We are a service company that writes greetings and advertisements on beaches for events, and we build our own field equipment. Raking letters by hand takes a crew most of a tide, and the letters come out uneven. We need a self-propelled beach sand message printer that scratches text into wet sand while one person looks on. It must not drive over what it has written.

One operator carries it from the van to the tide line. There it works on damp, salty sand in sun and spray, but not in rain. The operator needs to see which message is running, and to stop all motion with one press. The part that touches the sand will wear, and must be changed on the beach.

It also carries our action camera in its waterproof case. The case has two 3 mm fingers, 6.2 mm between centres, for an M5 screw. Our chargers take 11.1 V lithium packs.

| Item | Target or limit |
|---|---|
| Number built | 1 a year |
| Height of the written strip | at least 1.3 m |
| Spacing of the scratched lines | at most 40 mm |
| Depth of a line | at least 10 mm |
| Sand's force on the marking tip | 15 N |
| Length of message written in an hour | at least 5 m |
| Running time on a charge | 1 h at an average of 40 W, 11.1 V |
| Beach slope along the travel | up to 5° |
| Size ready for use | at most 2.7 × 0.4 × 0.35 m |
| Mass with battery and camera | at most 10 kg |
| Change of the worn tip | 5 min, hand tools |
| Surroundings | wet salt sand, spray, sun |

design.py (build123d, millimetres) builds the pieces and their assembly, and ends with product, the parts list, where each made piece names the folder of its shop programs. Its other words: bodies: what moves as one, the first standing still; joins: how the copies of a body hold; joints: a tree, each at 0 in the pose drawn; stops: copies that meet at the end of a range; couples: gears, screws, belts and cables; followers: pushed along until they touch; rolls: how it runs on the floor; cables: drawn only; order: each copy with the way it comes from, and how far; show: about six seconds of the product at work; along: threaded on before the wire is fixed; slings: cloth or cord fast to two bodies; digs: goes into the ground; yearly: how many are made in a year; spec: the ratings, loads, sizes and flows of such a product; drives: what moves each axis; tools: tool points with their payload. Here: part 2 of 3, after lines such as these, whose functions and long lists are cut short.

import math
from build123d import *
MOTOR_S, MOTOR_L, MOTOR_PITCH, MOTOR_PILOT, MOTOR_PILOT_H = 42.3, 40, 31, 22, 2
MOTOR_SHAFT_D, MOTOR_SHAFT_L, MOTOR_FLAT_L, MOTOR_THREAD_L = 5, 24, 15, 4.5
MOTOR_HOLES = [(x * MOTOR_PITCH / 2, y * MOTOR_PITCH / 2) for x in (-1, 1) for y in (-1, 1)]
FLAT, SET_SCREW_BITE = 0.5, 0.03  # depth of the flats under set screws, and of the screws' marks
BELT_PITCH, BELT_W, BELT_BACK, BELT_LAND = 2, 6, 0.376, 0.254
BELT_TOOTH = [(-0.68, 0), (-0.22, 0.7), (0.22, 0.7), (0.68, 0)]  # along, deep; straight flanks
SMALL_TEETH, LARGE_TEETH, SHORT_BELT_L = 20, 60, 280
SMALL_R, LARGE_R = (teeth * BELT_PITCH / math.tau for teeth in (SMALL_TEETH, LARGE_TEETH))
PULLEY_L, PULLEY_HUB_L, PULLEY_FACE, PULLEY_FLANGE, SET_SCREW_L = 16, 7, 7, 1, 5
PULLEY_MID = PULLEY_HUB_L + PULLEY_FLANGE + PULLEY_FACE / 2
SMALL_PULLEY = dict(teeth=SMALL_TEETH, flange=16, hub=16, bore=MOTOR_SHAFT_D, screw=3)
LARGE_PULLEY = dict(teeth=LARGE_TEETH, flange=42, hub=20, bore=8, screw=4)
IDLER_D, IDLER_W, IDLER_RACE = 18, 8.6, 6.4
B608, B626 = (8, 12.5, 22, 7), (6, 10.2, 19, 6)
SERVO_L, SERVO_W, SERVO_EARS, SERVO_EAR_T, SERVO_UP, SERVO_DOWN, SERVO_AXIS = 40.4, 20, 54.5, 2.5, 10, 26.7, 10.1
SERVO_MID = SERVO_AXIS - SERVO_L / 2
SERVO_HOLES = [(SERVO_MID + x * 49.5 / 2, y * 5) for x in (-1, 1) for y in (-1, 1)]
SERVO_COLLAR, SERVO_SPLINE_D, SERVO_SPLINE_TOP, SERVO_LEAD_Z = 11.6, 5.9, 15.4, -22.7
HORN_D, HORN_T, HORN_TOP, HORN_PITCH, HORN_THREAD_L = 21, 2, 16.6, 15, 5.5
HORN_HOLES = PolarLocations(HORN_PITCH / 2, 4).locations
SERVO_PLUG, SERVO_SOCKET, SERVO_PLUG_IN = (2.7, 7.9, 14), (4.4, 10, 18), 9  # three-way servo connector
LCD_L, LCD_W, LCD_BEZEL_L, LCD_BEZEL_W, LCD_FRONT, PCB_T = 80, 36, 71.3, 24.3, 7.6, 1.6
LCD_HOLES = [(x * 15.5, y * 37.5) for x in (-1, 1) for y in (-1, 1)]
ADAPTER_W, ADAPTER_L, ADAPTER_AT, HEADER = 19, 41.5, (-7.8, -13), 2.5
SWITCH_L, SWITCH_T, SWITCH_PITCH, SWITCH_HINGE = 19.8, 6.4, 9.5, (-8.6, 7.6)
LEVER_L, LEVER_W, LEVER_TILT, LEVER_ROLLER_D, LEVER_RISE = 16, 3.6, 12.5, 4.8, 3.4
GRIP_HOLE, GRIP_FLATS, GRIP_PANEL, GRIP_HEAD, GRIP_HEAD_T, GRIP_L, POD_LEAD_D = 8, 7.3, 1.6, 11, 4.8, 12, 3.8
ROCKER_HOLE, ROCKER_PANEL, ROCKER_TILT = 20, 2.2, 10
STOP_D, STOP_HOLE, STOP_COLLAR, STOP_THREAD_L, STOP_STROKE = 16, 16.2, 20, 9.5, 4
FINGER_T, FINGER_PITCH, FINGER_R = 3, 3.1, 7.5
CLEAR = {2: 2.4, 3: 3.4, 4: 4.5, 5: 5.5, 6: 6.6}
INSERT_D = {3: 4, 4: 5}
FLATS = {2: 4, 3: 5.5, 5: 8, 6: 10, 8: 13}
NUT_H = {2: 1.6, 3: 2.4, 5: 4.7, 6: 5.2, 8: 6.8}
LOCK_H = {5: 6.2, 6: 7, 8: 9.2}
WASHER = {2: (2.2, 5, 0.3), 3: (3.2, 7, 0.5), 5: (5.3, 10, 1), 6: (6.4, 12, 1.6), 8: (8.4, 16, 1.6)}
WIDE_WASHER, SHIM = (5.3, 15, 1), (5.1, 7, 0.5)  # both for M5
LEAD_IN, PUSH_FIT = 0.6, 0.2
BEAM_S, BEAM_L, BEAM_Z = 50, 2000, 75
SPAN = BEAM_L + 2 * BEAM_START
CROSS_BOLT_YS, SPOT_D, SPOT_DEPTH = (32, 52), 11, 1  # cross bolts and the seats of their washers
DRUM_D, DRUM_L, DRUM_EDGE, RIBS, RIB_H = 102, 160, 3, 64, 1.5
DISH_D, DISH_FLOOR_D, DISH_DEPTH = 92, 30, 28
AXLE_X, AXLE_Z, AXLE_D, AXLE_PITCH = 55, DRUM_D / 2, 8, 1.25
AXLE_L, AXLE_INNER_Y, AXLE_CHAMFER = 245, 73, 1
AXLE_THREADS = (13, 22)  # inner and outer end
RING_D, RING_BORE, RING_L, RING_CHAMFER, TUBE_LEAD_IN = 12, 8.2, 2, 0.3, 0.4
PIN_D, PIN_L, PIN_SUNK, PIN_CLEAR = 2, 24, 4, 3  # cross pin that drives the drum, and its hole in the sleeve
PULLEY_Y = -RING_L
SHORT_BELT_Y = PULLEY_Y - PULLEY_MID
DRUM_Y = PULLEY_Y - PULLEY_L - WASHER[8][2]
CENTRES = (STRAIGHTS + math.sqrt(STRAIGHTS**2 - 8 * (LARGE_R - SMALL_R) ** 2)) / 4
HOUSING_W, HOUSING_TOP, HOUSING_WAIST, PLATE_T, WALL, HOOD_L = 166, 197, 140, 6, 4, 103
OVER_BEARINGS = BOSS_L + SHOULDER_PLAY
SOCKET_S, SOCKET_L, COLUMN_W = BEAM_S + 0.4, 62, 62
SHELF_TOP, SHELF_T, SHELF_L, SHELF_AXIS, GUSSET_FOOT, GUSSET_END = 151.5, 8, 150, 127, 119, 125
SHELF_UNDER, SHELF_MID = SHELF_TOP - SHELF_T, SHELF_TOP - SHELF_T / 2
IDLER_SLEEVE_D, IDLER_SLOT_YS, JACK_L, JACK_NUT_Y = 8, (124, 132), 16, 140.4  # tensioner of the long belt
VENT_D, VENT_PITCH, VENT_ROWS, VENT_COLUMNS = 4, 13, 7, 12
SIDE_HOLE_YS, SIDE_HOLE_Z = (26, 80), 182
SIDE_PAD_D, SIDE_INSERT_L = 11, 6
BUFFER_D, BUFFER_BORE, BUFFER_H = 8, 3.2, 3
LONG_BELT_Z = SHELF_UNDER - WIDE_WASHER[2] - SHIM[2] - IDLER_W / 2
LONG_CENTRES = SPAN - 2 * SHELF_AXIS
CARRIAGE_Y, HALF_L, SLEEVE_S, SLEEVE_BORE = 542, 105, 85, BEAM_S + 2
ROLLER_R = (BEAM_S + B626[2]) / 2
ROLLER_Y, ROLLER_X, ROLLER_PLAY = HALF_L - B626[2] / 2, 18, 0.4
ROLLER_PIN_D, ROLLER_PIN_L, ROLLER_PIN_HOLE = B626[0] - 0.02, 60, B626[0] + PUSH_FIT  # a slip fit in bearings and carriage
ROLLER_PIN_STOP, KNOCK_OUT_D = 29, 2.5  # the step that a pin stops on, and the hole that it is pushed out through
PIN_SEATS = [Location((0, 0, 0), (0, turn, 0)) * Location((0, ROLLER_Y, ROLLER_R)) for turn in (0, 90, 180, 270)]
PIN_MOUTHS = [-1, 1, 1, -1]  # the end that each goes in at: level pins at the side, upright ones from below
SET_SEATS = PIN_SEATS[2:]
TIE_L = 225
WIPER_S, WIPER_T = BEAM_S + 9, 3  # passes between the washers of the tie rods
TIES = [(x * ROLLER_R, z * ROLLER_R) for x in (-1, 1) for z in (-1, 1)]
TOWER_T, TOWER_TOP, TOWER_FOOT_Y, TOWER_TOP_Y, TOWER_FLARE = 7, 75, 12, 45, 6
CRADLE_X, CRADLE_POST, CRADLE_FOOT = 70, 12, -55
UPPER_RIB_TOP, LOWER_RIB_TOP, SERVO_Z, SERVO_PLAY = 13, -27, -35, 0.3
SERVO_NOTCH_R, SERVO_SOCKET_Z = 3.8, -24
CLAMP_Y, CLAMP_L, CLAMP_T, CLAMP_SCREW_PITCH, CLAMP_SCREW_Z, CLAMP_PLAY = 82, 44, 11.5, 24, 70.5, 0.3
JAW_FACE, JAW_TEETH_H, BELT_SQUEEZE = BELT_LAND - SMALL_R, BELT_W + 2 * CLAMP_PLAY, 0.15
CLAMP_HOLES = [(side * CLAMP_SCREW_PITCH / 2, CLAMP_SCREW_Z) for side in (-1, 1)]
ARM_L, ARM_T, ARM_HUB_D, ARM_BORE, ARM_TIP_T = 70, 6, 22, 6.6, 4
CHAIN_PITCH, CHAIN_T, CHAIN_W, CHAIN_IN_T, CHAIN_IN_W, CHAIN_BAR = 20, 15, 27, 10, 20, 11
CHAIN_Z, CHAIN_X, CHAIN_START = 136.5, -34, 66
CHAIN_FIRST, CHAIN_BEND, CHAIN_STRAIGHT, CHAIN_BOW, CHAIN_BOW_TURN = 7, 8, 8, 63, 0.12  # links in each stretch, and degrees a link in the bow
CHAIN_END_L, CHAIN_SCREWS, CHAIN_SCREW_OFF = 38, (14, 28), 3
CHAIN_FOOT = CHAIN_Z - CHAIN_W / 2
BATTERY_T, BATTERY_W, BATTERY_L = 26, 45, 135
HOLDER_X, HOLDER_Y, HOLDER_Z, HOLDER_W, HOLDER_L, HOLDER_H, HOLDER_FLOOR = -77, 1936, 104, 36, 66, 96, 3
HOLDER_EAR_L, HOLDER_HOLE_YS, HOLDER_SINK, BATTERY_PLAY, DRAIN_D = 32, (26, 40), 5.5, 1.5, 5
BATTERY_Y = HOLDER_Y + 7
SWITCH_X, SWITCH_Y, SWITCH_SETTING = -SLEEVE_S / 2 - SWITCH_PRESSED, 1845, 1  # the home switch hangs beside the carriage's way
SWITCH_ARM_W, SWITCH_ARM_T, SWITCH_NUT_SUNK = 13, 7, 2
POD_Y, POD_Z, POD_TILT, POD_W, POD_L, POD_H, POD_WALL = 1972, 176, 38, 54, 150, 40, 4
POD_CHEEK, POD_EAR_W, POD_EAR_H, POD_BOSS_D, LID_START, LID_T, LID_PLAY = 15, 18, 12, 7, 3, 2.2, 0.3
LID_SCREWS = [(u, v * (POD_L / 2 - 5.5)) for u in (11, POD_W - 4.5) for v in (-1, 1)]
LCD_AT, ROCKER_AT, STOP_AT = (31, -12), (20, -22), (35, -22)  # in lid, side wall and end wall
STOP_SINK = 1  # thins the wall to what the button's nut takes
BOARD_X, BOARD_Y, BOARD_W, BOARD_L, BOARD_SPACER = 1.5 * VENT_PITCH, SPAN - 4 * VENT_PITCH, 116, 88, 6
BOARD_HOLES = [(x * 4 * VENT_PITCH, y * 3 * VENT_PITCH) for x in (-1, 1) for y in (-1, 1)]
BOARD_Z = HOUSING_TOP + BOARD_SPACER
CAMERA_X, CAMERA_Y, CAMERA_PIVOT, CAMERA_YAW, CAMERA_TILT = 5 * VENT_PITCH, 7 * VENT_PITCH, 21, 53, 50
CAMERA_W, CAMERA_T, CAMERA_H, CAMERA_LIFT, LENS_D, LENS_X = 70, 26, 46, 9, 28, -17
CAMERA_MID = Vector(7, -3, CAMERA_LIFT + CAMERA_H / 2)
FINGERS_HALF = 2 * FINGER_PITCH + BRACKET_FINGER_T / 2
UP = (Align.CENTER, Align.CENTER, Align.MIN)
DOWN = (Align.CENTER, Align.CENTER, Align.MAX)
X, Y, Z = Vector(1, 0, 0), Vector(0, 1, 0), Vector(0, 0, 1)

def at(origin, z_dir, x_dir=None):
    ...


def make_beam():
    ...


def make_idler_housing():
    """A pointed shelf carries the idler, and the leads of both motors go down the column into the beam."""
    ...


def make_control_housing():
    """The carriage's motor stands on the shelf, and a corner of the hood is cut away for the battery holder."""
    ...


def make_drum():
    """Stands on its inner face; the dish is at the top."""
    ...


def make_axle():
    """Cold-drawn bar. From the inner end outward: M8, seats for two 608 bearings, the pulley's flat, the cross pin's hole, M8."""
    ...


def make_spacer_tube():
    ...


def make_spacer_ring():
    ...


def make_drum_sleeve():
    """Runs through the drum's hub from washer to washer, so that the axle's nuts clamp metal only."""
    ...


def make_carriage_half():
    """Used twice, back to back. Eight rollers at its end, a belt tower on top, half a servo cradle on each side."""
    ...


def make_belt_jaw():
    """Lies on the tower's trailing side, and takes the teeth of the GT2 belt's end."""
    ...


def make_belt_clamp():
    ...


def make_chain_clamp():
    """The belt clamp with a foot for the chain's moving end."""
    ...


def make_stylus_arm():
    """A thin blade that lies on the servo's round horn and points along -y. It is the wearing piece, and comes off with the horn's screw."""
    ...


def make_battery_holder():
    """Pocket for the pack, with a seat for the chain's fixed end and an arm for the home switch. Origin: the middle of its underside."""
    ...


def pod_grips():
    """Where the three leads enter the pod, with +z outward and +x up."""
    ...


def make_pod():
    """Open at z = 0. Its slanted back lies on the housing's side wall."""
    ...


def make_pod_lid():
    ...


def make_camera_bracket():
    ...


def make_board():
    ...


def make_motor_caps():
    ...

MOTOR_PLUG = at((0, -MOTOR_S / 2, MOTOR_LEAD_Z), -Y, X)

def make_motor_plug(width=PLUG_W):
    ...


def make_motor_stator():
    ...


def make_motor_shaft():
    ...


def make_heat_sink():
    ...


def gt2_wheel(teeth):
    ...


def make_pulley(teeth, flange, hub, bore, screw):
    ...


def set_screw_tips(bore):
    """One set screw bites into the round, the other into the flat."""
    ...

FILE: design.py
def make_set_screws(bore, screw, **_):
    with BuildPart() as screws:
        for tip, way in set_screw_tips(bore):
            with Locations(at(tip, way)):
                Cylinder(screw / 2, SET_SCREW_L, align=UP)
            with BuildSketch(Plane(tip + way * SET_SCREW_L, z_dir=way)):
                RegularPolygon(screw / 4, 6, major_radius=False)
            extrude(amount=-SET_SCREW_L / 2, mode=Mode.SUBTRACT)
    return screws.part


def make_idler_wheel():
    teeth = gt2_wheel(SMALL_TEETH)
    with BuildPart() as wheel:
        extrude(teeth, PULLEY_FACE / 2, both=True)
        with Locations(at((0, 0, PULLEY_FACE / 2), Z), at((0, 0, -PULLEY_FACE / 2), -Z)):
            Cylinder(IDLER_D / 2, 0.7, align=UP)
            with Locations((0, 0, 0.7)):  # the bearings' shields lie below the faces
                Cylinder(4.3, 0.3, align=DOWN, mode=Mode.SUBTRACT)
        Cylinder(IDLER_RACE / 2 + 0.05, IDLER_W, mode=Mode.SUBTRACT)
    return wheel.part


def make_idler_race():
    with BuildPart() as race:
        Cylinder(IDLER_RACE / 2, IDLER_W)
        Cylinder(2.5, IDLER_W, mode=Mode.SUBTRACT)
    return race.part


def belt_point(s, h, r1, r2, centres):
    """The point s along a belt's pitch line, clockwise from the top of pulley 1, and h outside it. Pulley 2 lies along +x."""
    a = math.asin((r1 - r2) / centres)
    run, wrap = centres * math.cos(a), r2 * (math.pi - 2 * a)
    if s < run:
        return (r1 + h) * math.sin(a) + s * math.cos(a), (r1 + h) * math.cos(a) - s * math.sin(a)
    if s < run + wrap:
        t = math.pi / 2 - a - (s - run) / r2
        return centres + (r2 + h) * math.cos(t), (r2 + h) * math.sin(t)
    s -= run + wrap
    if s < run:
        return centres + (r2 + h) * math.sin(a) - s * math.cos(a), -(r2 + h) * math.cos(a) - s * math.sin(a)
    t = a - math.pi / 2 - (s - run) / r1
    return (r1 + h) * math.cos(t), (r1 + h) * math.sin(t)


def mesh_angles(length, r1, r2, centres):
    """How far each pulley is turned so that a groove takes a tooth of the belt."""
    x1, y1 = belt_point(length - BELT_PITCH / 2, 0, r1, r2, centres)
    x2, y2 = belt_point((centres // BELT_PITCH + 2.5) * BELT_PITCH, 0, r1, r2, centres)
    return math.degrees(math.atan2(y1, x1) % (BELT_PITCH / r1)), math.degrees(math.atan2(y2, x2 - centres) % (BELT_PITCH / r2))


SHORT_BELT = (SHORT_BELT_L, SMALL_R, LARGE_R, CENTRES)
LONG_BELT = (2 * LONG_CENTRES + SMALL_TEETH * BELT_PITCH, SMALL_R, SMALL_R, LONG_CENTRES)


def belt_loop(length, r1, r2, centres, toothed=lambda x, y: True):
    inside = [belt_point((k + 0.5) * BELT_PITCH + along, -BELT_LAND - deep, r1, r2, centres) for k in range(length // BELT_PITCH) for along, deep in BELT_TOOTH]
    inside = [point for point in inside if toothed(*point)]
    a = math.asin((r1 - r2) / centres)
    r1, r2 = r1 + BELT_BACK, r2 + BELT_BACK
    (x1, y1), (x2, y2) = (r1 * math.sin(a), r1 * math.cos(a)), (centres + r2 * math.sin(a), r2 * math.cos(a))
    with BuildLine() as back:
        Line((x1, y1), (x2, y2))
        ThreePointArc((x2, y2), (centres + r2, 0), (x2, -y2))
        Line((x2, -y2), (x1, -y1))
        ThreePointArc((x1, -y1), (-r1, 0), (x1, y1))
    return Face(back.wire(), [Wire.make_polygon(inside)])


def make_drum_belt():
    return Solid.extrude(belt_loop(*SHORT_BELT).translate(-Z * BELT_W / 2), Z * BELT_W)


def make_long_belt():
    """Cut from the reel: its two ends butt between the clamps."""
    middle, reach = SPAN - SHELF_AXIS - CARRIAGE_Y, 12.9
    # teeth are drawn at the pulleys and clamps only
    loop = belt_loop(*LONG_BELT, lambda x, y: min(x, LONG_CENTRES - x) < reach or y < 0 and abs(x - middle) < HALF_L + reach - 1)
    return Solid.extrude(loop.translate(-Z * BELT_W / 2), Z * BELT_W)


def make_servo_case():
    with BuildPart() as case:
        with Locations((SERVO_MID, 0, SERVO_UP)):
            Box(SERVO_L, SERVO_W, SERVO_UP + SERVO_DOWN, align=DOWN)
        fillet(case.edges().filter_by(Axis.Z), 1)
        with BuildSketch():
            with Locations((SERVO_MID, 0)):
                RectangleRounded(SERVO_EARS, SERVO_W, 1.6)
            with Locations(*SERVO_HOLES):
                Circle(2.2, mode=Mode.SUBTRACT)
        extrude(amount=SERVO_EAR_T)
        with BuildSketch(Plane.XY.offset(SERVO_UP)):
            Circle(6.5)
            with Locations((-8, 0)):
                Circle(5)
        extrude(amount=SERVO_COLLAR - SERVO_UP)
        with Locations((0, 0, SERVO_COLLAR)):
            Hole(SERVO_SPLINE_D / 2 + 0.1, 2)
        with Locations((SERVO_AXIS + 1, 0, SERVO_LEAD_Z)):  # the lead's grommet
            Box(2, 6, 4)
    return case.part


def servo_spline():
    with BuildSketch() as spline:  # 25 teeth
        Circle(SERVO_SPLINE_D / 2)
        with PolarLocations(SERVO_SPLINE_D / 2, 25):
            Rectangle(0.6, 0.3, mode=Mode.SUBTRACT)
    return spline.sketch


def make_servo_output():
    spline = servo_spline()
    with BuildPart() as output:
        extrude(Plane.XY.offset(SERVO_COLLAR) * spline, SERVO_SPLINE_TOP - SERVO_COLLAR)
        with Locations((0, 0, SERVO_COLLAR)):
            Cylinder(SERVO_SPLINE_D / 2, 2, align=DOWN)
        with Locations((0, 0, SERVO_SPLINE_TOP)):
            Hole(1.5, HORN_THREAD_L)
    return output.part


def make_servo_horn():
    """Four of its holes are opened for the arm's screws."""
    spline = servo_spline()
    with BuildPart() as horn:
        with Locations((0, 0, HORN_TOP)):
            Cylinder(HORN_D / 2, HORN_T, align=DOWN)
            Cylinder(4.2, HORN_TOP - SERVO_COLLAR - 0.5, align=DOWN)
            Hole(1.6, HORN_T)
            with Locations(*HORN_HOLES):
                Hole(CLEAR[2] / 2, HORN_T)
        extrude(Plane.XY.offset(SERVO_COLLAR) * spline, SERVO_SPLINE_TOP - SERVO_COLLAR, mode=Mode.SUBTRACT)
    return horn.part


def make_servo_plug(tight=0):
    thick, wide, long = SERVO_PLUG
    with BuildPart() as plug:
        with Locations((0, 0, SERVO_PLUG_IN)):
            Box(thick, wide - tight, long, align=DOWN)
        chamfer(plug.edges().filter_by(Axis.Z).group_by(Axis.X)[0], 0.8)  # its key
    return plug.part


def make_servo_socket():
    with BuildPart() as socket:
        Box(*SERVO_SOCKET, align=UP)
        add(make_servo_plug(0.06), mode=Mode.SUBTRACT)
    return socket.part


def chain_pins():
    """The place of each pin from the carriage on, with +x toward the next one."""
    bend = 180 / CHAIN_BEND
    turns = [0] * (CHAIN_FIRST - 1) + [bend / 2] + [bend] * (CHAIN_BEND - 1) + [bend / 2] + [0] * (CHAIN_STRAIGHT - 1) + [CHAIN_BOW_TURN] * CHAIN_BOW + [0]
    pins = [Location((CHAIN_X, CARRIAGE_Y + CHAIN_START, CHAIN_Z), (0, 0, -90))]
    for turn in turns:
        pins.append(pins[-1] * Location((CHAIN_PITCH, 0, 0), (0, 0, -turn)))
    return pins


def chain_ends():
    """The two end links, with +x pointing away from the chain."""
    pins = chain_pins()
    return [pins[0] * Location((0, 0, 0), (180, 0, 180)), pins[-1]]


def chain_screws():
    return [tuple((end * Location((x, CHAIN_SCREW_OFF, 0))).position)[:2] for end in chain_ends() for x in CHAIN_SCREWS]


def make_chain():
    r, cheek = CHAIN_T / 2, (CHAIN_W - CHAIN_IN_W) / 4
    reach = CHAIN_PITCH - r - 0.5
    with BuildPart() as link:
        with BuildSketch(Plane.XY.offset(CHAIN_IN_W / 2 + cheek)):
            Circle(r)
            Rectangle(reach, CHAIN_T, align=(Align.MIN, Align.CENTER))
            Circle(2.5, mode=Mode.SUBTRACT)
        extrude(amount=cheek)
        with BuildSketch(Plane.XY.offset(CHAIN_IN_W / 2)):
            with Locations((CHAIN_PITCH, 0)):
                Circle(r)
                Rectangle(reach, CHAIN_T, align=(Align.MAX, Align.CENTER))
        extrude(amount=cheek)
        with Locations((CHAIN_PITCH, 0, CHAIN_IN_W / 2 + cheek)):
            Cylinder(2.3, cheek, align=UP)
        mirror(about=Plane.XY)
        with Locations((CHAIN_PITCH / 2, 0, 0)):
            with GridLocations(0, (CHAIN_T + CHAIN_IN_T) / 2, 1, 2):
                Box(CHAIN_BAR, (CHAIN_T - CHAIN_IN_T) / 2, CHAIN_IN_W)
    with BuildPart() as end:
        with Locations((r, 0, 0)):
            Box(CHAIN_END_L - r, CHAIN_T, CHAIN_W, align=(Align.MIN, Align.CENTER, Align.CENTER))
            Box(CHAIN_END_L - r, CHAIN_IN_T, CHAIN_IN_W, align=(Align.MIN, Align.CENTER, Align.CENTER), mode=Mode.SUBTRACT)
        with Locations((r + 2, 0, 0)):
            with GridLocations(0, (CHAIN_T + CHAIN_IN_T) / 2, 1, 2):
                Box(r + 4, (CHAIN_T - CHAIN_IN_T) / 2, CHAIN_IN_W, align=(Align.MAX, Align.CENTER, Align.CENTER))
        with Locations(*[(x, CHAIN_SCREW_OFF, 0) for x in CHAIN_SCREWS]):
            Cylinder(CLEAR[3] / 2, CHAIN_W, mode=Mode.SUBTRACT)
    return Compound([*(pin * link.solid() for pin in chain_pins()[:-1]), *(place * end.solid() for place in chain_ends())])


# Where the pack's two leads end, in its own coordinates
XT60 = at((50, 30, BATTERY_L + 14), (1, 0, -0.3), Y)
BALANCE = at((9, 16, BATTERY_L + 54), (0.2, 0.2, 1), Y)
XT60_W, XT60_T, XT60_L, XT60_SOCKET_L = 16, 8, 16, 26
POWER_ROOT, BALANCE_ROOT, POWER_D, BALANCE_D, LEAD_SUNK = Vector(0, 12, BATTERY_L), Vector(2, -4, BATTERY_L), 6, 3, 5


def pack_lead(d, root, middle, plug):
    way = Plane(plug).z_dir
    with BuildPart() as wire:
        with BuildLine() as path:
            Line(root - Z * LEAD_SUNK, root)
            Spline(root, middle, plug.position, tangents=[Z, way])
            Line(plug.position, plug.position + way * LEAD_SUNK)
        with BuildSketch(Plane(root - Z * LEAD_SUNK)):
            Circle(d / 2)
        sweep(path=path.wire())
    return wire.part


def make_battery_pack():
    with BuildPart() as pack:
        Box(BATTERY_T, BATTERY_W, BATTERY_L, align=UP)
        fillet(pack.edges(), 3)
        for root, d in ((POWER_ROOT, POWER_D), (BALANCE_ROOT, BALANCE_D)):
            with Locations(root):
                Hole(d / 2 + 0.03, LEAD_SUNK)
    return pack.part


def make_battery_lead():
    return pack_lead(POWER_D, POWER_ROOT, (12, 20, BATTERY_L + 18), XT60)


def make_battery_plug():
    with BuildPart() as plug:
        with Locations(XT60):
            Box(XT60_W, XT60_T, XT60_L, align=UP)
            Cylinder(POWER_D / 2 + 0.03, LEAD_SUNK, align=UP, mode=Mode.SUBTRACT)
            with Locations((0, 0, XT60_L)):
                Box(XT60_W - 2, XT60_T - 2, 7, align=UP)
    return plug.part


def make_power_socket():
    """The mating XT60, in black heat-shrink."""
    with BuildPart() as socket:
        Box(XT60_W + 1, XT60_T + 2, XT60_SOCKET_L, align=UP)
        chamfer(socket.edges().group_by(Axis.Z)[-1], 2)
        Box(XT60_W - 2.06, XT60_T - 2, 7, align=UP, mode=Mode.SUBTRACT)  # grips the plug
    return socket.part


def make_balance_lead():
    return pack_lead(BALANCE_D, BALANCE_ROOT, (4, 4, BATTERY_L + 28), BALANCE)


def make_balance_plug():
    with BuildPart() as plug:
        with Locations(BALANCE):
            Box(12, 4.5, 8, align=UP)
            Cylinder(BALANCE_D / 2, LEAD_SUNK, align=UP, mode=Mode.SUBTRACT)
    return plug.part


def make_display():
    with BuildPart() as display:
        with BuildSketch():
            Rectangle(LCD_W, LCD_L)
            with Locations(*LCD_HOLES):
                Circle(1.25, mode=Mode.SUBTRACT)
        extrude(amount=-PCB_T)
        Box(LCD_BEZEL_W, LCD_BEZEL_L, LCD_FRONT, align=UP)
        with Locations((0, 0, LCD_FRONT)):
            Box(16, 64.5, 0.6, align=DOWN, mode=Mode.SUBTRACT)
        with Locations((LCD_HOLES[0][0], ADAPTER_AT[1], -PCB_T)):  # pin row
            Box(HEADER, 16 * 2.54, HEADER, align=DOWN)
        with Locations((*ADAPTER_AT, -PCB_T - HEADER)):  # adapter, with its trimmer and four pins
            Box(ADAPTER_W, ADAPTER_L, PCB_T, align=DOWN)
            with Locations((1, 7, -PCB_T)):
                Box(6.5, 6.5, 4.8, align=DOWN)
            with Locations((0, -ADAPTER_L / 2 - 2, -PCB_T)):
                Box(4 * 2.54, 11, HEADER, align=DOWN)
    return display.part


def make_main_switch():
    with BuildPart() as switch:
        Cylinder(11.5, 2, align=UP)
        Cylinder(ROCKER_HOLE / 2 - 0.15, 14, align=DOWN)
        with Locations((0, -3.5, -14), (0, 3.5, -14)):
            Box(4.8, 0.8, 8, align=DOWN)
        with Locations((0, 0, -ROCKER_PANEL)):  # wings that snap behind the panel
            Box(ROCKER_HOLE + 1.4, 5, 4, align=DOWN)
        with Locations((0, 0, 2)):
            Hole(8.8, 4)
        Cylinder(1, ROCKER_HOLE - 1, rotation=(0, 90, 0), mode=Mode.SUBTRACT)
    return switch.part


def make_main_rocker():
    with BuildPart() as rocker:
        with Locations(Location((0, 0, 0), (ROCKER_TILT, 0, 0)) * lift(-0.5)):
            Cylinder(8, 4.5, align=UP)
        Cylinder(0.95, ROCKER_HOLE - 1.2, rotation=(0, 90, 0))
    return rocker.part


def make_stop_button():
    with BuildPart() as button:
        Cylinder(STOP_COLLAR / 2, 5, align=UP)
        Cylinder(STOP_D / 2, STOP_THREAD_L, align=DOWN)
        with Locations((0, 0, -STOP_STROKE)):
            Cylinder(6.05, 5 + STOP_STROKE, align=UP, mode=Mode.SUBTRACT)
    return button.part


def make_stop_contacts():
    """Clips onto the button behind the panel."""
    with BuildPart() as contacts:
        with BuildSketch(Plane.XY.offset(-STOP_THREAD_L)):
            RectangleRounded(STOP_COLLAR, STOP_COLLAR, 2)
        extrude(amount=-6)
        with Locations((0, 0, -STOP_THREAD_L)):
            Box(17.3, 17.8, 28 - STOP_THREAD_L, align=DOWN)
        with Locations((0, 0, -28)):
            with GridLocations(8.8, 13.3, 2, 2):
                Box(2.8, 0.5, 6, align=DOWN)
    return contacts.part


def make_stop_head():
    with BuildPart() as head:
        with BuildSketch(Plane.XZ):
            Polygon((0, 0), (6, 0), (6, 13), (15, 13), (15, 22), (11, 26), (0, 27), align=None)
        revolve(axis=Axis.Z)
    return head.part


def make_stop_nut():
    return make_ring(STOP_D, STOP_COLLAR, 4)


def make_home_switch():
    with BuildPart() as case:
        with Locations((0, 2.2, 0)):
            Box(SWITCH_L, 10.2, SWITCH_T, align=UP)
        with GridLocations(SWITCH_PITCH, 0, 2, 1):
            Cylinder(1.18, SWITCH_T, align=UP, mode=Mode.SUBTRACT)
        with Locations((*SWITCH_HINGE, SWITCH_T / 2)):
            Cylinder(1.1, SWITCH_T)
            Cylinder(0.65, 3.8, mode=Mode.SUBTRACT)
            Box(3, 3, 3.8, align=(Align.MIN, Align.CENTER, Align.CENTER), mode=Mode.SUBTRACT)
        with Locations(*[(x, -6.1, SWITCH_T / 2) for x in (-8, 0.8, 8)]):
            Box(0.5, 6.4, 3.2)
    return case.part


def make_home_lever():
    with BuildPart() as lever:
        with Locations(Location((*SWITCH_HINGE, SWITCH_T / 2), (0, 0, LEVER_TILT))):
            Cylinder(0.6, LEVER_W)
            Box(LEVER_L, 0.3, LEVER_W, align=(Align.MIN, Align.CENTER, Align.CENTER))
            with Locations((LEVER_L, 0, 0)):  # the roller is drawn fast in its fork
                Box(2, LEVER_RISE + 0.8, LEVER_W, align=(Align.CENTER, Align.MIN, Align.CENTER))
            with Locations((LEVER_L, LEVER_RISE, 0)):
                Cylinder(LEVER_ROLLER_D / 2, LEVER_W - 0.6)
    return lever.part


def make_camera_case():
    """Waterproof case: it pivots about x and looks along +y."""
    with BuildPart() as case:
        with Locations(CAMERA_MID):
            Box(CAMERA_W, CAMERA_T, CAMERA_H)
        fillet(case.edges().filter_by(Axis.Y), 6)
        chamfer(case.faces().filter_by(Axis.Y).edges(), 1.5)
        # rim of the back door, its window, the latch on top and a button at the side
        with BuildSketch(Plane(CAMERA_MID + Y * (4 - CAMERA_T / 2), X, Y)):
            RectangleRounded(CAMERA_W + 2, CAMERA_H + 1, 7)
        extrude(amount=3)
        with Locations(CAMERA_MID):
            with Locations((0, -CAMERA_T / 2, 0)):
                Box(CAMERA_W - 22, 1.6, CAMERA_H - 16, mode=Mode.SUBTRACT)
            with Locations((0, -2, CAMERA_H / 2)):
                Box(CAMERA_W - 14, CAMERA_T - 6, 3, align=UP)
            with Locations(at((-CAMERA_W / 2, 3, 0), -X)):
                Cylinder(4.5, 2, align=UP)
        for k in (-1, 1):
            with BuildSketch(Plane.YZ.offset(k * FINGER_PITCH)):
                Rectangle(2 * FINGER_R, CAMERA_LIFT, align=(Align.CENTER, Align.MIN))
                Circle(FINGER_R)
                Circle(CLEAR[5] / 2, mode=Mode.SUBTRACT)
            extrude(amount=FINGER_T / 2, both=True)
    return case.part


def make_camera_lens():
    with BuildPart() as lens:
        with Locations(at(CAMERA_MID + (LENS_X, CAMERA_T / 2, 0), Y)):
            Cylinder(LENS_D / 2, 8, align=UP)
            with Locations((0, 0, 8)):
                Hole(LENS_D / 2 - 4, 1.5)
    return lens.part


def make_thumb_screw():
    with BuildPart() as screw:
        Cylinder(2.5, 20, align=DOWN)
        Cone(5.5, 4.5, 20, align=UP)
        with BuildSketch(Plane.XY.offset(18)):
            Circle(5.5)
            with PolarLocations(4, 3):
                SlotOverall(8.5, 5)
        extrude(amount=14)
    return screw.part


# ================================================================ standard parts
def make_cap_screw(d, length):
    with BuildPart() as screw:
        Cylinder({2: 3.8, 3: 5.5, 4: 7, 5: 8.5}[d] / 2, d, align=UP)
        Cylinder(d / 2, length, align=DOWN)
        chamfer(screw.edges().filter_by(GeomType.CIRCLE).sort_by(Axis.Z)[0], 0.12 * d)
        with BuildSketch(Plane.XY.offset(d)):
            RegularPolygon({2: 1.5, 3: 2.5, 4: 3, 5: 4}[d] / 2, 6, major_radius=False)
        extrude(amount=-0.55 * d, mode=Mode.SUBTRACT)
    return screw.part


def make_set_screw(d, length):
    with BuildPart() as screw:
        Cylinder(d / 2, length, align=DOWN)
        chamfer(screw.edges().filter_by(GeomType.CIRCLE).sort_by(Axis.Z)[0], 0.12 * d)
        with BuildSketch():
            RegularPolygon(d / 4, 6, major_radius=False)
        extrude(amount=-0.65 * d, mode=Mode.SUBTRACT)
    return screw.part


def make_button_screw(d, length):
    head, high = 1.9 * d, 0.55 * d
    with BuildPart() as screw:
        with BuildSketch(Plane.XZ):
            with BuildLine():
                Polyline((0.38 * d, high), (0, high), (0, -length), (0.38 * d, -length), (d / 2, 0.12 * d - length), (d / 2, 0), (head / 2, 0), (head / 2, 0.08 * d))
                RadiusArc((head / 2, 0.08 * d), (0.38 * d, high), -head / 2)
            make_face()
        revolve(axis=Axis.Z)
        with BuildSketch(Plane.XY.offset(high)):
            RegularPolygon(0.3 * d, 6, major_radius=False)
        extrude(amount=-0.4 * d, mode=Mode.SUBTRACT)
    return screw.part


def make_tapping_screw(d, length):
    head, high = {2.2: (4.2, 1.8), 2.9: (5.5, 2.4)}[d]
    with BuildPart() as screw:
        with BuildSketch(Plane.XZ):
            Polygon((0, -length), (0.1 * d, -length), (d / 2, 0.8 * d - length), (d / 2, 0), (head / 2, 0), (head / 2, 0.6 * high), (head / 3, high), (0, high), align=None)
        revolve(axis=Axis.Z)
        with Locations((0, 0, high)):
            with PolarLocations(0, 2, angular_range=180):
                Box(head / 2, 0.2 * d, high / 2, align=DOWN, mode=Mode.SUBTRACT)
    return screw.part


def make_nut(d, lock=False):
    with BuildPart() as nut:
        with BuildSketch():
            RegularPolygon(FLATS[d] / 2, 6, major_radius=False)
        extrude(amount=NUT_H[d])
        if lock:
            with Locations((0, 0, NUT_H[d])):
                Cone(0.47 * FLATS[d], 0.4 * FLATS[d], LOCK_H[d] - NUT_H[d], align=UP)
        Cylinder(d / 2, 2 * d, align=UP, mode=Mode.SUBTRACT)
    return nut.part


def make_dome_nut():
    with BuildPart() as nut:
        with BuildSketch():
            RegularPolygon(FLATS[5] / 2, 6, major_radius=False)
        extrude(amount=4)
        Cylinder(3.8, 10, align=UP)
        fillet(nut.edges().group_by(Axis.Z)[-1], 3.6)
        Cylinder(2.5, 6, align=UP, mode=Mode.SUBTRACT)
    return nut.part


def make_ring(bore, outside, length, align=UP):
    """Washers, inserts, sleeves and the rings of bearings."""
    with BuildPart() as ring:
        Cylinder(outside / 2, length, align=align)
        Cylinder(bore / 2, length, align=align, mode=Mode.SUBTRACT)
    return ring.part


def make_inner_ring(bearing):
    return make_ring(bearing[0], bearing[1], bearing[3])


def make_outer_ring(bearing):
    _, inner, outside, width = bearing
    with BuildPart() as ring:
        add(make_ring(inner + 0.2, outside, width))
        with Locations(at((0, 0, 0), Z), at((0, 0, width), -Z)):  # the seals lie below the faces
            Cylinder(outside / 2 - 1.6, 0.3, align=UP, mode=Mode.SUBTRACT)
    return ring.part


def make_dowel(d, length, align=UP):
    """Pins and threaded rod."""
    with BuildPart() as pin:
        Cylinder(d / 2, length, align=align)
        chamfer(pin.edges().filter_by(GeomType.CIRCLE), 0.1 * d)
    return pin.part


def make_spring_pin():
    with BuildPart() as pin:
        add(make_dowel(PIN_D, PIN_L))
        Cylinder(0.3 * PIN_D, PIN_L, align=UP, mode=Mode.SUBTRACT)
        Box(PIN_D, 0.3, PIN_L, align=(Align.MIN, Align.CENTER, Align.MIN), mode=Mode.SUBTRACT)
    return pin.part


def make_cord_grip():
    """Two hinged halves, drawn shut. They close round the lead, and their barb catches behind the panel at z = 0."""
    r, tail = GRIP_HOLE / 2, GRIP_L - GRIP_HEAD_T
    with BuildPart() as grip:
        with BuildSketch(Plane.XZ):
            Polygon((0, 0), (r - 0.1, 0), (r - 0.1, -GRIP_PANEL), (r + 0.5, -GRIP_PANEL), (r - 0.9, -tail), (0, -tail), align=None)
        revolve(axis=Axis.Z)
        Box(GRIP_HEAD, GRIP_FLATS - PUSH_FIT, tail, align=DOWN, mode=Mode.INTERSECT)
        with BuildSketch():
            Circle(GRIP_HEAD / 2)
            Rectangle(GRIP_HEAD, GRIP_FLATS + 2.4, mode=Mode.INTERSECT)
        extrude(amount=GRIP_HEAD_T)
        Cylinder(POD_LEAD_D / 2, 2 * GRIP_L, mode=Mode.SUBTRACT)
        Box(GRIP_HEAD, 0.3, tail, align=DOWN, mode=Mode.SUBTRACT)
    return grip.part


def make_buffer():
    with BuildPart() as buffer:
        Cone(BUFFER_D / 2 - 0.65, BUFFER_D / 2, BUFFER_H, align=DOWN)
        Cylinder(BUFFER_BORE / 2, BUFFER_H, align=DOWN, mode=Mode.SUBTRACT)
    return buffer.part


def make_wiper():
    """A felt frame, drawn as the beam presses it back. Its hole is cut 0.5 narrower than the beam, and trimmed until both wipers drag less than 4 N."""
    with BuildPart() as wiper:
        with BuildSketch():
            Rectangle(WIPER_S, WIPER_S)
            Rectangle(BEAM_S + PUSH_FIT, BEAM_S + PUSH_FIT, mode=Mode.SUBTRACT)
        extrude(amount=WIPER_T)
    return wiper.part


# ================================================================ places
def lift(z, turn=0):
    return Location((0, 0, z), (0, 0, turn))


FLIP = Location((0, 0, 0), (180, 0, 0))

STAY_AT = Vector(HOLDER_X + HOLDER_W / 2 - 7, HOLDER_Y - HOLDER_L / 2, HOLDER_Z + HOLDER_H - 6)
IDLER_END, CONTROL_END = ENDS = [Location(), Location((0, SPAN, 0), (0, 0, 180))]
# Drives 1 to 4. Each frame has its origin on the housing's outer face, +z outward and +y up.
AXLES = [end * at((x, 0, AXLE_Z), -Y, X) for end in ENDS for x in (-AXLE_X, AXLE_X)]
MOTOR_FACES = [axle * Location((0, CENTRES, 0)) for axle in AXLES]
SMALL_TURN, LARGE_TURN = (turn - 90 for turn in mesh_angles(*SHORT_BELT))
TURNED = [axle * lift(0, LARGE_TURN) for axle in AXLES]
DRUMS = [place * lift(-DRUM_Y, 90) for place in TURNED]
# The fifth motor stands shaft down, with its socket on the leading side.
LONG_BELT_AT = at((0, SPAN - SHELF_AXIS, LONG_BELT_Z), Z, -Y)
SHELF_MOTOR = at((0, SPAN - SHELF_AXIS, SHELF_TOP), -Z, -Y)
LONG_TURN = mesh_angles(*LONG_BELT)[0]
MOTORS = [*(face * lift(-PLATE_T) for face in MOTOR_FACES), SHELF_MOTOR]
SHAFTS = [*(motor * lift(0, SMALL_TURN) for motor in MOTORS[:4]), SHELF_MOTOR * lift(0, LONG_TURN)]
SMALL_PULLEYS = [*(face * lift(-PULLEY_Y, SMALL_TURN) for face in MOTOR_FACES), SHELF_MOTOR * lift(SHELF_TOP - LONG_BELT_Z + PULLEY_MID, LONG_TURN) * Location((0, 0, 0), (0, 180, 0))]
MOTOR_WASHERS = [motor * Location((x, y, through)) for motor, through in zip(MOTORS, [PLATE_T] * 4 + [SHELF_T]) for x, y in MOTOR_HOLES]
AXLE_BEARINGS = [axle * lift(z) for axle in AXLES for z in (-B608[3], -OVER_BEARINGS)]
DISH_Z = DRUM_L - DISH_DEPTH - DRUM_Y
IDLER = Location((0, SHELF_AXIS, LONG_BELT_Z))
JACK = at((0, SHELF_AXIS + IDLER_SLEEVE_D / 2 + JACK_L - SET_SCREW_BITE, SHELF_MID), Y)
CROSS_HEADS, CROSS_NUTS = ([end * at((side * (COLUMN_W / 2 - SPOT_DEPTH), y, BEAM_Z), side * X) for end in ENDS for y in CROSS_BOLT_YS] for side in (1, -1))

CARRIAGE = Location((0, CARRIAGE_Y, BEAM_Z))
HALVES = [CARRIAGE, CARRIAGE * lift(0, 180)]
ROLLER_PINS = [half * seat * at((0, 0, 0), mouth * X) for half in HALVES for seat, mouth in zip(PIN_SEATS, PIN_MOUTHS)]
ROLLER_SCREWS = [half * seat * lift(SLEEVE_S / 2 - ROLLER_R) for half in HALVES for seat in SET_SEATS]
ROLLERS = [pin * lift(x - B626[3] / 2) for pin in ROLLER_PINS for x in (-ROLLER_X, ROLLER_X)]
TIE_HEADS, TIE_ENDS = ([CARRIAGE * at((x, side * HALF_L, z), side * Y) for x, z in TIES] for side in (1, -1))
WIPERS = [CARRIAGE * at((0, side * HALF_L, 0), side * Y, X) for side in (1, -1)]
CLAMPS = [CARRIAGE * Location((0, side * CLAMP_Y, 0)) for side in (-1, 1)]
CLAMP_SCREWS = [clamp * at((TOWER_T / 2, y, z), X) for clamp in CLAMPS for y, z in CLAMP_HOLES]
SERVO = CARRIAGE * at((CRADLE_X, 0, SERVO_Z), X, -Z)
SERVO_SCREWS = [SERVO * Location((x, y, SERVO_EAR_T)) for x, y in SERVO_HOLES]
SERVO_JOINT = CARRIAGE * Location((-(SLEEVE_S + SERVO_SOCKET[0]) / 2, SERVO_SOCKET[1] / 2, SERVO_SOCKET_Z))
ARM = SERVO * lift(HORN_TOP)
TIP = ARM * Location((0, -ARM_L, ARM_TIP_T / 2))
CHAIN_BOLTS = [Location((x, y, CHAIN_FOOT)) for x, y in chain_screws()]

BATTERY = Location((HOLDER_X, BATTERY_Y, HOLDER_Z + HOLDER_FLOOR))
HOLDER_SCREWS = [at((-HOUSING_W / 2, SPAN - y, SIDE_HOLE_Z), -X) for y in HOLDER_HOLE_YS]
POD_SCREWS = [at((HOUSING_W / 2, SPAN - y, SIDE_HOLE_Z), X) for y in SIDE_HOLE_YS]
HOME = at((SWITCH_X, SWITCH_Y, HOLDER_Z), -Z, Y)
POD = Location((HOUSING_W / 2, POD_Y, POD_Z), (0, POD_TILT, 0))
SWITCH_SCREWS = [HOME * Location((side * SWITCH_PITCH / 2, 0, 0)) for side in (-1, 1)]
DISPLAY = POD * Location((*LCD_AT, LID_T - LCD_FRONT))
ROCKER = POD * at((POD_W, *ROCKER_AT), X, Y)
STOP = POD * at((STOP_AT[0], POD_L / 2 - STOP_SINK, STOP_AT[1]), Y, X) * lift(0, -POD_TILT)
CORD_GRIPS = [POD * grip for grip in pod_grips()]
BOARD = Location((BOARD_X, BOARD_Y, BOARD_Z))
BOARD_POSTS = [BOARD * Location(hole) for hole in BOARD_HOLES]
BRACKET = Location((CAMERA_X, CAMERA_Y, HOUSING_TOP))
BRACKET_SCREWS = [BRACKET * Location((side * VENT_PITCH / 2, 0, 0)) * FLIP for side in (-1, 1)]
PIVOT = BRACKET * lift(CAMERA_PIVOT, CAMERA_YAW)
CAMERA = PIVOT * Location((0, 0, 0), (-CAMERA_TILT, 0, 0))

if __name__ == "__main__":
    drum, axle, tube, ring, half, drum_belt = make_drum(), make_axle(), make_spacer_tube(), make_spacer_ring(), make_carriage_half(), make_drum_belt()
    drum_sleeve, wide_washer, shim = make_drum_sleeve(), make_ring(*WIDE_WASHER), make_ring(*SHIM)
    caps, stator, shaft, plug = make_motor_caps(), make_motor_stator(), make_motor_shaft(), make_motor_plug()
    small, small_screws = make_pulley(**SMALL_PULLEY), make_set_screws(**SMALL_PULLEY)
    large, large_screws = make_pulley(**LARGE_PULLEY), make_set_screws(**LARGE_PULLEY)
    washer = {d: make_ring(*sizes) for d, sizes in WASHER.items()}
    nut = {d: make_nut(d, lock=d in LOCK_H) for d in FLATS}
    cap = {size: make_cap_screw(*size) for size in [(2, 16), (3, 6), (3, 8), (3, 10), (3, 12), (3, 16), (3, 30), (4, 10), (4, 12), (5, 70)]}
    tapping = {size: make_tapping_screw(*size) for size in [(2.2, 6.5), (2.9, 9.5), (2.9, 13)]}
    inner608, outer608, inner626, outer626 = make_inner_ring(B608), make_outer_ring(B608), make_inner_ring(B626), make_outer_ring(B626)
    insert = {(d, length): make_ring(d, INSERT_D[d], length, DOWN) for d, length in [(3, 4), (3, 6), (4, SIDE_INSERT_L)]}
    jaw, roller_screw, sleeve = make_belt_jaw(), make_set_screw(3, 5), make_ring(3.2, 6, BOARD_SPACER, DOWN)
    roller_pin, cross_pin, tie = make_dowel(ROLLER_PIN_D, ROLLER_PIN_L), make_spring_pin(), make_dowel(6, TIE_L, DOWN)
    tie_head, buffer, cord_grip, wiper = make_nut(6), make_buffer(), make_cord_grip(), make_wiper()
    assembly = Compound(children=[
        Location((0, SPAN / 2, BEAM_Z)) * make_beam(),  # Beam-1
        IDLER_END * make_idler_housing(),  # Idler housing-1
        CONTROL_END * make_control_housing(),  # Control housing-1
        *[place * washer[5] for place in CROSS_HEADS + CROSS_NUTS],  # Cross washer
        *[place * lift(WASHER[5][2]) * cap[5, 70] for place in CROSS_HEADS],  # Cross bolt
        *[place * lift(WASHER[5][2]) * nut[5] for place in CROSS_NUTS],  # Cross nut
        *[end * at((0, SHELF_L, SHELF_MID), -Y) * buffer for end in ENDS],  # Buffer

        *[place * caps for place in MOTORS],  # Motor caps
        *[place * stator for place in MOTORS],  # Motor stator
        *[place * shaft for place in SHAFTS],  # Motor shaft
        *[place * MOTOR_PLUG * plug for place in MOTORS],  # Motor plug
        SHELF_MOTOR * lift(-MOTOR_L) * FLIP * make_heat_sink(),  # Heat sink-1
        *[place * washer[3] for place in MOTOR_WASHERS],  # Motor washer
        *[place * lift(WASHER[3][2]) * cap[3, 10] for place in MOTOR_WASHERS[:16]],  # Motor screw
        *[place * lift(WASHER[3][2]) * cap[3, 12] for place in MOTOR_WASHERS[16:]],  # Shelf screw
        *[place * small for place in SMALL_PULLEYS],  # Motor pulley
        *[place * small_screws for place in SMALL_PULLEYS],  # Motor pulley screws

        *[place * outer608 for place in AXLE_BEARINGS],  # Axle bearing outer ring
        *[place * inner608 for place in AXLE_BEARINGS],  # Axle bearing inner ring
        *[place * lift(B608[3] - OVER_BEARINGS) * tube for place in AXLES],  # Spacer tube
        *[place * lift(z) * ring for place in AXLES for z in (0, -OVER_BEARINGS - RING_L)],  # Spacer ring
        *[place * lift(-AXLE_INNER_Y) * axle for place in TURNED],  # Axle
        *[place * lift(-PULLEY_Y) * large for place in TURNED],  # Drum pulley
        *[place * lift(-PULLEY_Y) * large_screws for place in TURNED],  # Drum pulley screws
        *[place * lift(-SHORT_BELT_Y, -90) * drum_belt for place in MOTOR_FACES],  # Drum belt
        *[place * lift(z) * washer[8] for place in AXLES for z in (PULLEY_L - PULLEY_Y, DISH_Z)],  # Drum washer
        *[place * at((0, -PIN_L / 2, PIN_SUNK - DRUM_Y), Y) * cross_pin for place in TURNED],  # Cross pin
        *[place * lift(-DRUM_Y) * drum_sleeve for place in TURNED],  # Drum sleeve
        *[place * drum for place in DRUMS],  # Drum
        *[place * end * nut[8] for place in AXLES for end in (lift(-OVER_BEARINGS - RING_L) * FLIP, lift(DISH_Z + WASHER[8][2]))],  # Axle nut

        IDLER * lift(0, LONG_TURN) * make_idler_wheel(),  # Idler wheel-1
        IDLER * make_idler_race(),  # Idler race-1
        *[IDLER * side * lift(IDLER_W / 2) * shim for side in (Location(), FLIP)],  # Idler shim
        *[Location((0, SHELF_AXIS, z)) * wide_washer for z in (SHELF_UNDER - WIDE_WASHER[2], SHELF_TOP)],  # Idler washer
        Location((0, SHELF_AXIS, SHELF_UNDER)) * make_ring(WIDE_WASHER[0], IDLER_SLEEVE_D, SHELF_T),  # Idler sleeve-1
        Location((0, SHELF_AXIS, SHELF_TOP + WIDE_WASHER[2])) * make_button_screw(5, 30),  # Idler bolt-1
        IDLER * FLIP * lift(IDLER_W / 2 + SHIM[2]) * nut[5],  # Idler nut-1
        JACK * make_set_screw(3, JACK_L),  # Jack screw-1
        at((0, JACK_NUT_Y, SHELF_MID), Y, Z) * nut[3],  # Jack nut-1
        LONG_BELT_AT * make_long_belt(),  # Long belt-1

        *[place * half for place in HALVES],  # Carriage half
        *[place * outer626 for place in ROLLERS],  # Roller outer ring
        *[place * inner626 for place in ROLLERS],  # Roller inner ring
        *[place * lift(-ROLLER_PIN_STOP) * roller_pin for place in ROLLER_PINS],  # Roller pin
        *[place * insert[3, 4] for place in ROLLER_SCREWS],  # Roller insert
        *[place * lift(-SET_SCREW_BITE) * roller_screw for place in ROLLER_SCREWS],  # Roller screw
        *[place * lift(NUT_H[6]) * tie for place in TIE_HEADS],  # Tie rod
        *[place * tie_head for place in TIE_HEADS],  # Tie head
        *[place * washer[6] for place in TIE_ENDS],  # Tie washer
        *[place * lift(WASHER[6][2]) * nut[6] for place in TIE_ENDS],  # Tie nut
        *[place * wiper for place in WIPERS],  # Wiper
        *[place * jaw for place in CLAMPS],  # Belt jaw
        CLAMPS[0] * make_belt_clamp(),  # Belt clamp-1
        CLAMPS[1] * make_chain_clamp(),  # Chain clamp-1
        *[place * lift(JAW_FACE - TOWER_T / 2) * insert[3, 6] for place in CLAMP_SCREWS],  # Clamp insert
        *[place * washer[3] for place in CLAMP_SCREWS],  # Clamp washer
        *[place * lift(WASHER[3][2]) * cap[3, 16] for place in CLAMP_SCREWS],  # Clamp screw

        SERVO * make_servo_case(),  # Servo case-1
        SERVO * make_servo_output(),  # Servo output-1
        *[place * washer[3] for place in SERVO_SCREWS],  # Servo washer
        *[place * lift(WASHER[3][2]) * tapping[2.9, 13] for place in SERVO_SCREWS],  # Servo screw
        SERVO_JOINT * make_servo_socket(),  # Servo socket-1
        SERVO_JOINT * make_servo_plug(),  # Servo plug-1
        SERVO * make_servo_horn(),  # Servo horn-1
        ARM * cap[3, 6],  # Horn screw-1
        ARM * make_stylus_arm(),  # Stylus arm-1
        *[ARM * hole * lift(-HORN_T) * FLIP * tapping[2.2, 6.5] for hole in HORN_HOLES],  # Arm screw

        Location() * make_chain(),  # Cable chain-1
        *[place * insert[3, 4] for place in CHAIN_BOLTS],  # Chain insert
        *[place * lift(CHAIN_W) * cap[3, 30] for place in CHAIN_BOLTS],  # Chain screw

        Location((HOLDER_X, HOLDER_Y, HOLDER_Z)) * make_battery_holder(),  # Battery holder-1
        *[place * lift(HOLDER_W / 2 - HOLDER_X - HOUSING_W / 2 - HOLDER_SINK) * cap[4, 12] for place in HOLDER_SCREWS],  # Holder screw
        *[place * lift(POD_WALL) * cap[4, 10] for place in POD_SCREWS],  # Pod screw
        *[place * insert[4, SIDE_INSERT_L] for place in HOLDER_SCREWS + POD_SCREWS],  # Side insert
        BATTERY * make_battery_pack(),  # Battery pack-1
        BATTERY * make_battery_lead(),  # Battery lead-1
        BATTERY * make_battery_plug(),  # Battery plug-1
        BATTERY * make_balance_lead(),  # Balance lead-1
        BATTERY * make_balance_plug(),  # Balance plug-1
        BATTERY * XT60 * lift(XT60_L) * make_power_socket(),  # Power socket-1
        HOME * make_home_switch(),  # Home switch-1
        HOME * make_home_lever(),  # Home lever-1
        *[place * lift(SWITCH_T) * washer[2] for place in SWITCH_SCREWS],  # Switch washer
        *[place * lift(SWITCH_T + WASHER[2][2]) * cap[2, 16] for place in SWITCH_SCREWS],  # Switch screw
        *[place * lift(SWITCH_NUT_SUNK - SWITCH_ARM_T, 90) * FLIP * nut[2] for place in SWITCH_SCREWS],  # Switch nut
        BOARD * make_board(),  # Controller board-1
        *[place * sleeve for place in BOARD_POSTS],  # Board spacer
        *[place * lift(PCB_T) * cap[3, 12] for place in BOARD_POSTS],  # Board screw
        *[place * lift(-BOARD_SPACER) * insert[3, 4] for place in BOARD_POSTS],  # Board insert
        POD * make_pod(),  # Pod-1
        POD * make_pod_lid(),  # Pod lid-1
        *[POD * Location((u, v, LID_T)) * tapping[2.9, 9.5] for u, v in LID_SCREWS],  # Lid screw
        DISPLAY * make_display(),  # Display-1
        *[DISPLAY * Location((u, v, -PCB_T)) * FLIP * tapping[2.2, 6.5] for u, v in LCD_HOLES],  # Display screw
        ROCKER * make_main_switch(),  # Main switch-1
        ROCKER * make_main_rocker(),  # Main rocker-1
        STOP * make_stop_button(),  # Stop button-1
        STOP * make_stop_head(),  # Stop head-1
        STOP * lift(STOP_SINK - POD_WALL) * FLIP * make_stop_nut(),  # Stop nut-1
        STOP * make_stop_contacts(),  # Stop contacts-1
        *[place * cord_grip for place in CORD_GRIPS],  # Cord grip

        BRACKET * make_camera_bracket(),  # Camera bracket-1
        *[place * insert[3, 4] for place in BRACKET_SCREWS],  # Bracket insert
        *[place * lift(WALL) * washer[3] for place in BRACKET_SCREWS],  # Bracket washer
        *[place * lift(WALL + WASHER[3][2]) * cap[3, 8] for place in BRACKET_SCREWS],  # Bracket screw
        CAMERA * make_camera_case(),  # Camera case-1
        CAMERA * make_camera_lens(),  # Camera lens-1
        PIVOT * at(X * FINGERS_HALF, X) * make_thumb_screw(),  # Thumb screw-1
        PIVOT * at(-X * FINGERS_HALF, -X, Z) * make_dome_nut(),  # Dome nut-1
    ])


# ================================================================ product
def printed(folder, finish="#d8141a plastic"):
    return {"folder": folder, "material": "ASA", "finish": finish}


def unit(name, material, finish, grams, **more):
    return {"bought": name, "material": material, "finish": finish, "grams": grams, **more}


def thread(d, pitch, start, end, male=False):
    return {"male": male, "d": d, "pitch": pitch, "from": list(start), "to": list(end)}


def pulley_threads(male, bore, screw, **_):
    return [thread(screw, {3: 0.5, 4: 0.7}[screw], tip, tip + way * SET_SCREW_L, male) for tip, way in set_screw_tips(bore)]


STEPPER = "bipolar stepper motor, NEMA 17 frame, 40 long, 1.8 deg, 1.5 A, 0.42 N m, with plug socket"
PULLEY_20, PULLEY_60 = "timing pulley GT2, 20 teeth, 6 mm belt, bore 5", "timing pulley GT2, 60 teeth, 6 mm belt, bore 8"
SEALED_608, SEALED_626 = "BEARING 608-2RS, sealed, stainless", "BEARING 626-2RS, sealed, stainless"
IDLER_20 = "idler pulley GT2, 20 teeth, on two ball bearings, bore 5"
HOBBY_SERVO = "splash-proof metal-gear hobby servo 40 x 20, digital, 7.4 V, 3.2 N m at stall"
LIPO = "lithium polymer hobby battery pack 3S 11.1 V 5000 mAh, with XT60 and balance leads"
ROCKER_SWITCH = "snap-in rocker switch for a round 20 hole, on-off, 10 A"
MICROSWITCH = "sealed microswitch with roller lever, 20 x 10 x 6.4, 5 A"
E_STOP = "latching mushroom emergency stop button for a 16 hole, 1 NC, 5 A"
ACTION_CAMERA = "action camera with its own cell, in a waterproof case"

pieces = {
    "Beam": {"folder": "beam", "material": "aluminium 6063-T6", "finish": "aluminium"},  # anodised clear after drilling, 0.02 thick
    "Idler housing": printed("idler_housing"),
    "Control housing": printed("control_housing"),
    "Drum": printed("drum"),
    "Carriage half": printed("carriage_half"),
    "Belt jaw": printed("belt_jaw"),
    "Belt clamp": printed("belt_clamp"),
    "Chain clamp": printed("chain_clamp"),
    "Stylus arm": printed("stylus_arm"),
    "Battery holder": printed("battery_holder"),
    "Pod": printed("pod"),
    "Pod lid": printed("pod_lid"),
    "Camera bracket": printed("camera_bracket", "black plastic"),
    "Axle": {"folder": "axle", "material": "stainless steel 303", "finish": "stainless steel",
             "threads": [thread(AXLE_D, AXLE_PITCH, Z * 0, Z * AXLE_THREADS[0], True), thread(AXLE_D, AXLE_PITCH, Z * AXLE_L, Z * (AXLE_L - AXLE_THREADS[1]), True)]},
    "Spacer tube": {"folder": "spacer_tube", "material": "aluminium 6061-T6", "finish": "aluminium"},  # anodised like the beam, as are the next two
    "Spacer ring": {"folder": "spacer_ring", "material": "aluminium 6061-T6", "finish": "aluminium"},
    "Drum sleeve": {"folder": "drum_sleeve", "material": "aluminium 6061-T6", "finish": "aluminium"},
    "Controller board": {"folder": "controller_board", "material": "FR4", "finish": "black plastic"},

    "Motor caps": unit(STEPPER, "die-cast aluminium", "aluminium", 53.2, threads=[thread(3, 0.5, (x, y, 0), (x, y, -MOTOR_THREAD_L)) for x, y in MOTOR_HOLES]),
    "Motor stator": unit(STEPPER, "laminated steel", "black paint", 222.6),
    "Motor shaft": unit(STEPPER, "stainless steel 303", "ground steel", 4.1),
    "Motor plug": unit("keyed plug JST PH, 6 ways, 2 A, on the motor lead", "PA6", "white plastic", 0.3),
    "Heat sink": unit("anodised finned heat sink 40 x 40 x 30, with heat-conducting adhesive pad", "aluminium 6061", "aluminium", 44),
    "Motor pulley": unit(PULLEY_20, "aluminium 6061", "aluminium", 6, threads=pulley_threads(False, **SMALL_PULLEY)),
    "Motor pulley screws": unit(PULLEY_20, "steel 45H", "black steel", 0.45, threads=pulley_threads(True, **SMALL_PULLEY)),
    "Drum pulley": unit(PULLEY_60, "aluminium 6061", "aluminium", 31, threads=pulley_threads(False, **LARGE_PULLEY)),
    "Drum pulley screws": unit(PULLEY_60, "steel 45H", "black steel", 0.8, threads=pulley_threads(True, **LARGE_PULLEY)),
    "Idler wheel": unit(IDLER_20, "aluminium 6061", "aluminium", 4),
    "Idler race": unit(IDLER_20, "bearing steel", "steel", 1),
    "Axle bearing outer ring": unit(SEALED_608, "bearing steel", "steel", 8.5),
    "Axle bearing inner ring": unit(SEALED_608, "bearing steel", "steel", 3.5),
    "Roller outer ring": unit(SEALED_626, "bearing steel", "steel", 6),
    "Roller inner ring": unit(SEALED_626, "bearing steel", "steel", 2.2),
    "Drum belt": unit("timing belt round-tooth 2 mm, 6 wide, endless, 280 long, 140 teeth", "rubber", "black rubber", 2.1, flexible=True),
    "Long belt": unit("timing belt round-tooth 2 mm, 6 wide, from the reel, 3572 long", "rubber", "black rubber", 26, flexible=True),
    "Servo case": unit(HOBBY_SERVO, "pa6, glass-filled", "black plastic", 63.8),
    "Servo output": unit(HOBBY_SERVO, "brass", "brass", 1.2, threads=[thread(3, 0.5, Z * SERVO_SPLINE_TOP, Z * (SERVO_SPLINE_TOP - HORN_THREAD_L))]),
    "Servo horn": unit("round aluminium servo horn 21, for a spline of 25 teeth", "aluminium 6061", "red paint", 2.1),
    "Servo plug": unit("keyed plug, 3 ways, 3 A, on the servo's lead", "PA6", "black plastic", 0.4),
    "Servo socket": unit("keyed socket, 3 ways, 3 A, on the lead in the chain", "PA6", "black plastic", 0.8),
    "Cable chain": unit("cable chain 10 x 20, pitch 20, with end links", "PA6", "#222226 plastic", 290, flexible=True),
    "Battery pack": unit(LIPO, "lithium polymer cells", "#c9c9cc plastic", 345),
    "Battery lead": unit(LIPO, "copper wire in silicone", "black rubber", 8),
    "Battery plug": unit(LIPO, "PA6", "#e8c84a plastic", 4),
    "Balance lead": unit(LIPO, "copper wire in silicone", "#d9512c plastic", 2),
    "Balance plug": unit(LIPO, "PA6", "white plastic", 0.4),
    "Power socket": unit("XT60 connector 30 A on the supply lead", "PA6", "black plastic", 5),
    "Home switch": unit(MICROSWITCH, "pbt", "black plastic", 1.6),
    "Home lever": unit(MICROSWITCH, "stainless steel 301", "stainless steel", 0.25),
    "Display": unit("character display 16 x 2 with I2C adapter, 5 V 30 mA", "FR4", "#2b2547 plastic", 35),
    "Main switch": unit(ROCKER_SWITCH, "PA6", "black plastic", 4),
    "Main rocker": unit(ROCKER_SWITCH, "PA6", "black plastic", 1),
    "Stop button": unit(E_STOP, "PA6", "black plastic", 5, threads=[thread(STOP_D, 1, Z * 0, -Z * STOP_THREAD_L, True)]),
    "Stop head": unit(E_STOP, "PA6", "red plastic", 6),
    "Stop contacts": unit(E_STOP, "PA6", "grey plastic", 5),
    "Stop nut": unit(E_STOP, "PA6", "grey plastic", 1.5, threads=[thread(STOP_D, 1, Z * 0, Z * 4)]),
    "Camera case": unit(ACTION_CAMERA, "PC", "white plastic", 135),
    "Camera lens": unit(ACTION_CAMERA, "PC", "black plastic", 8),
    "Thumb screw": unit("action camera thumb screw M5 x 20", "stainless steel", "black plastic", 7, threads=[thread(5, 0.8, Z * 0, -Z * 20, True)]),
    "Cross pin": unit("stainless roll pin 2 x 24, slotted", "stainless spring steel 301", "stainless steel", 0.35, flexible=True),
    "Roller pin": unit("parallel pin ISO 2338, 6 h8 x 60, stainless", "stainless steel 303", "stainless steel", 13.3),
    "Idler sleeve": unit("stainless spacer sleeve 8 x 5.3 x 8", "stainless steel 303", "stainless steel", 1.8),
    "Idler washer": unit("large washer ISO7093 M5, 15 x 1, stainless", "stainless steel 304", "stainless steel", 1.2),
    "Idler shim": unit("stainless shim washer 5 x 7 x 0.5", "stainless steel 304", "stainless steel", 0.07),
    "Buffer": unit("self-adhesive rubber buffer ring 8 x 3.2 x 3", "rubber EPDM", "black rubber", 0.12),
    "Wiper": unit("self-adhesive polyester felt, 3 thick, cut to a frame 59 x 59", "PET felt", "grey plastic", 0.7),
    "Cord grip": unit("strain relief bushing, hole 8 x 7.3, round cord 3.8", "PA6", "black plastic", 0.54),
    "Board spacer": unit("nylon spacer sleeve 6 x 3.2 x 6", "PA6", "black plastic", 0.15),
    **{name: {"bought": size} for size, names in {
        "INSERT M3x4": ["Roller insert", "Chain insert", "Board insert", "Bracket insert"],
        "INSERT M3x6": ["Clamp insert"],
        "INSERT M4x6": ["Side insert"],
    }.items() for name in names},
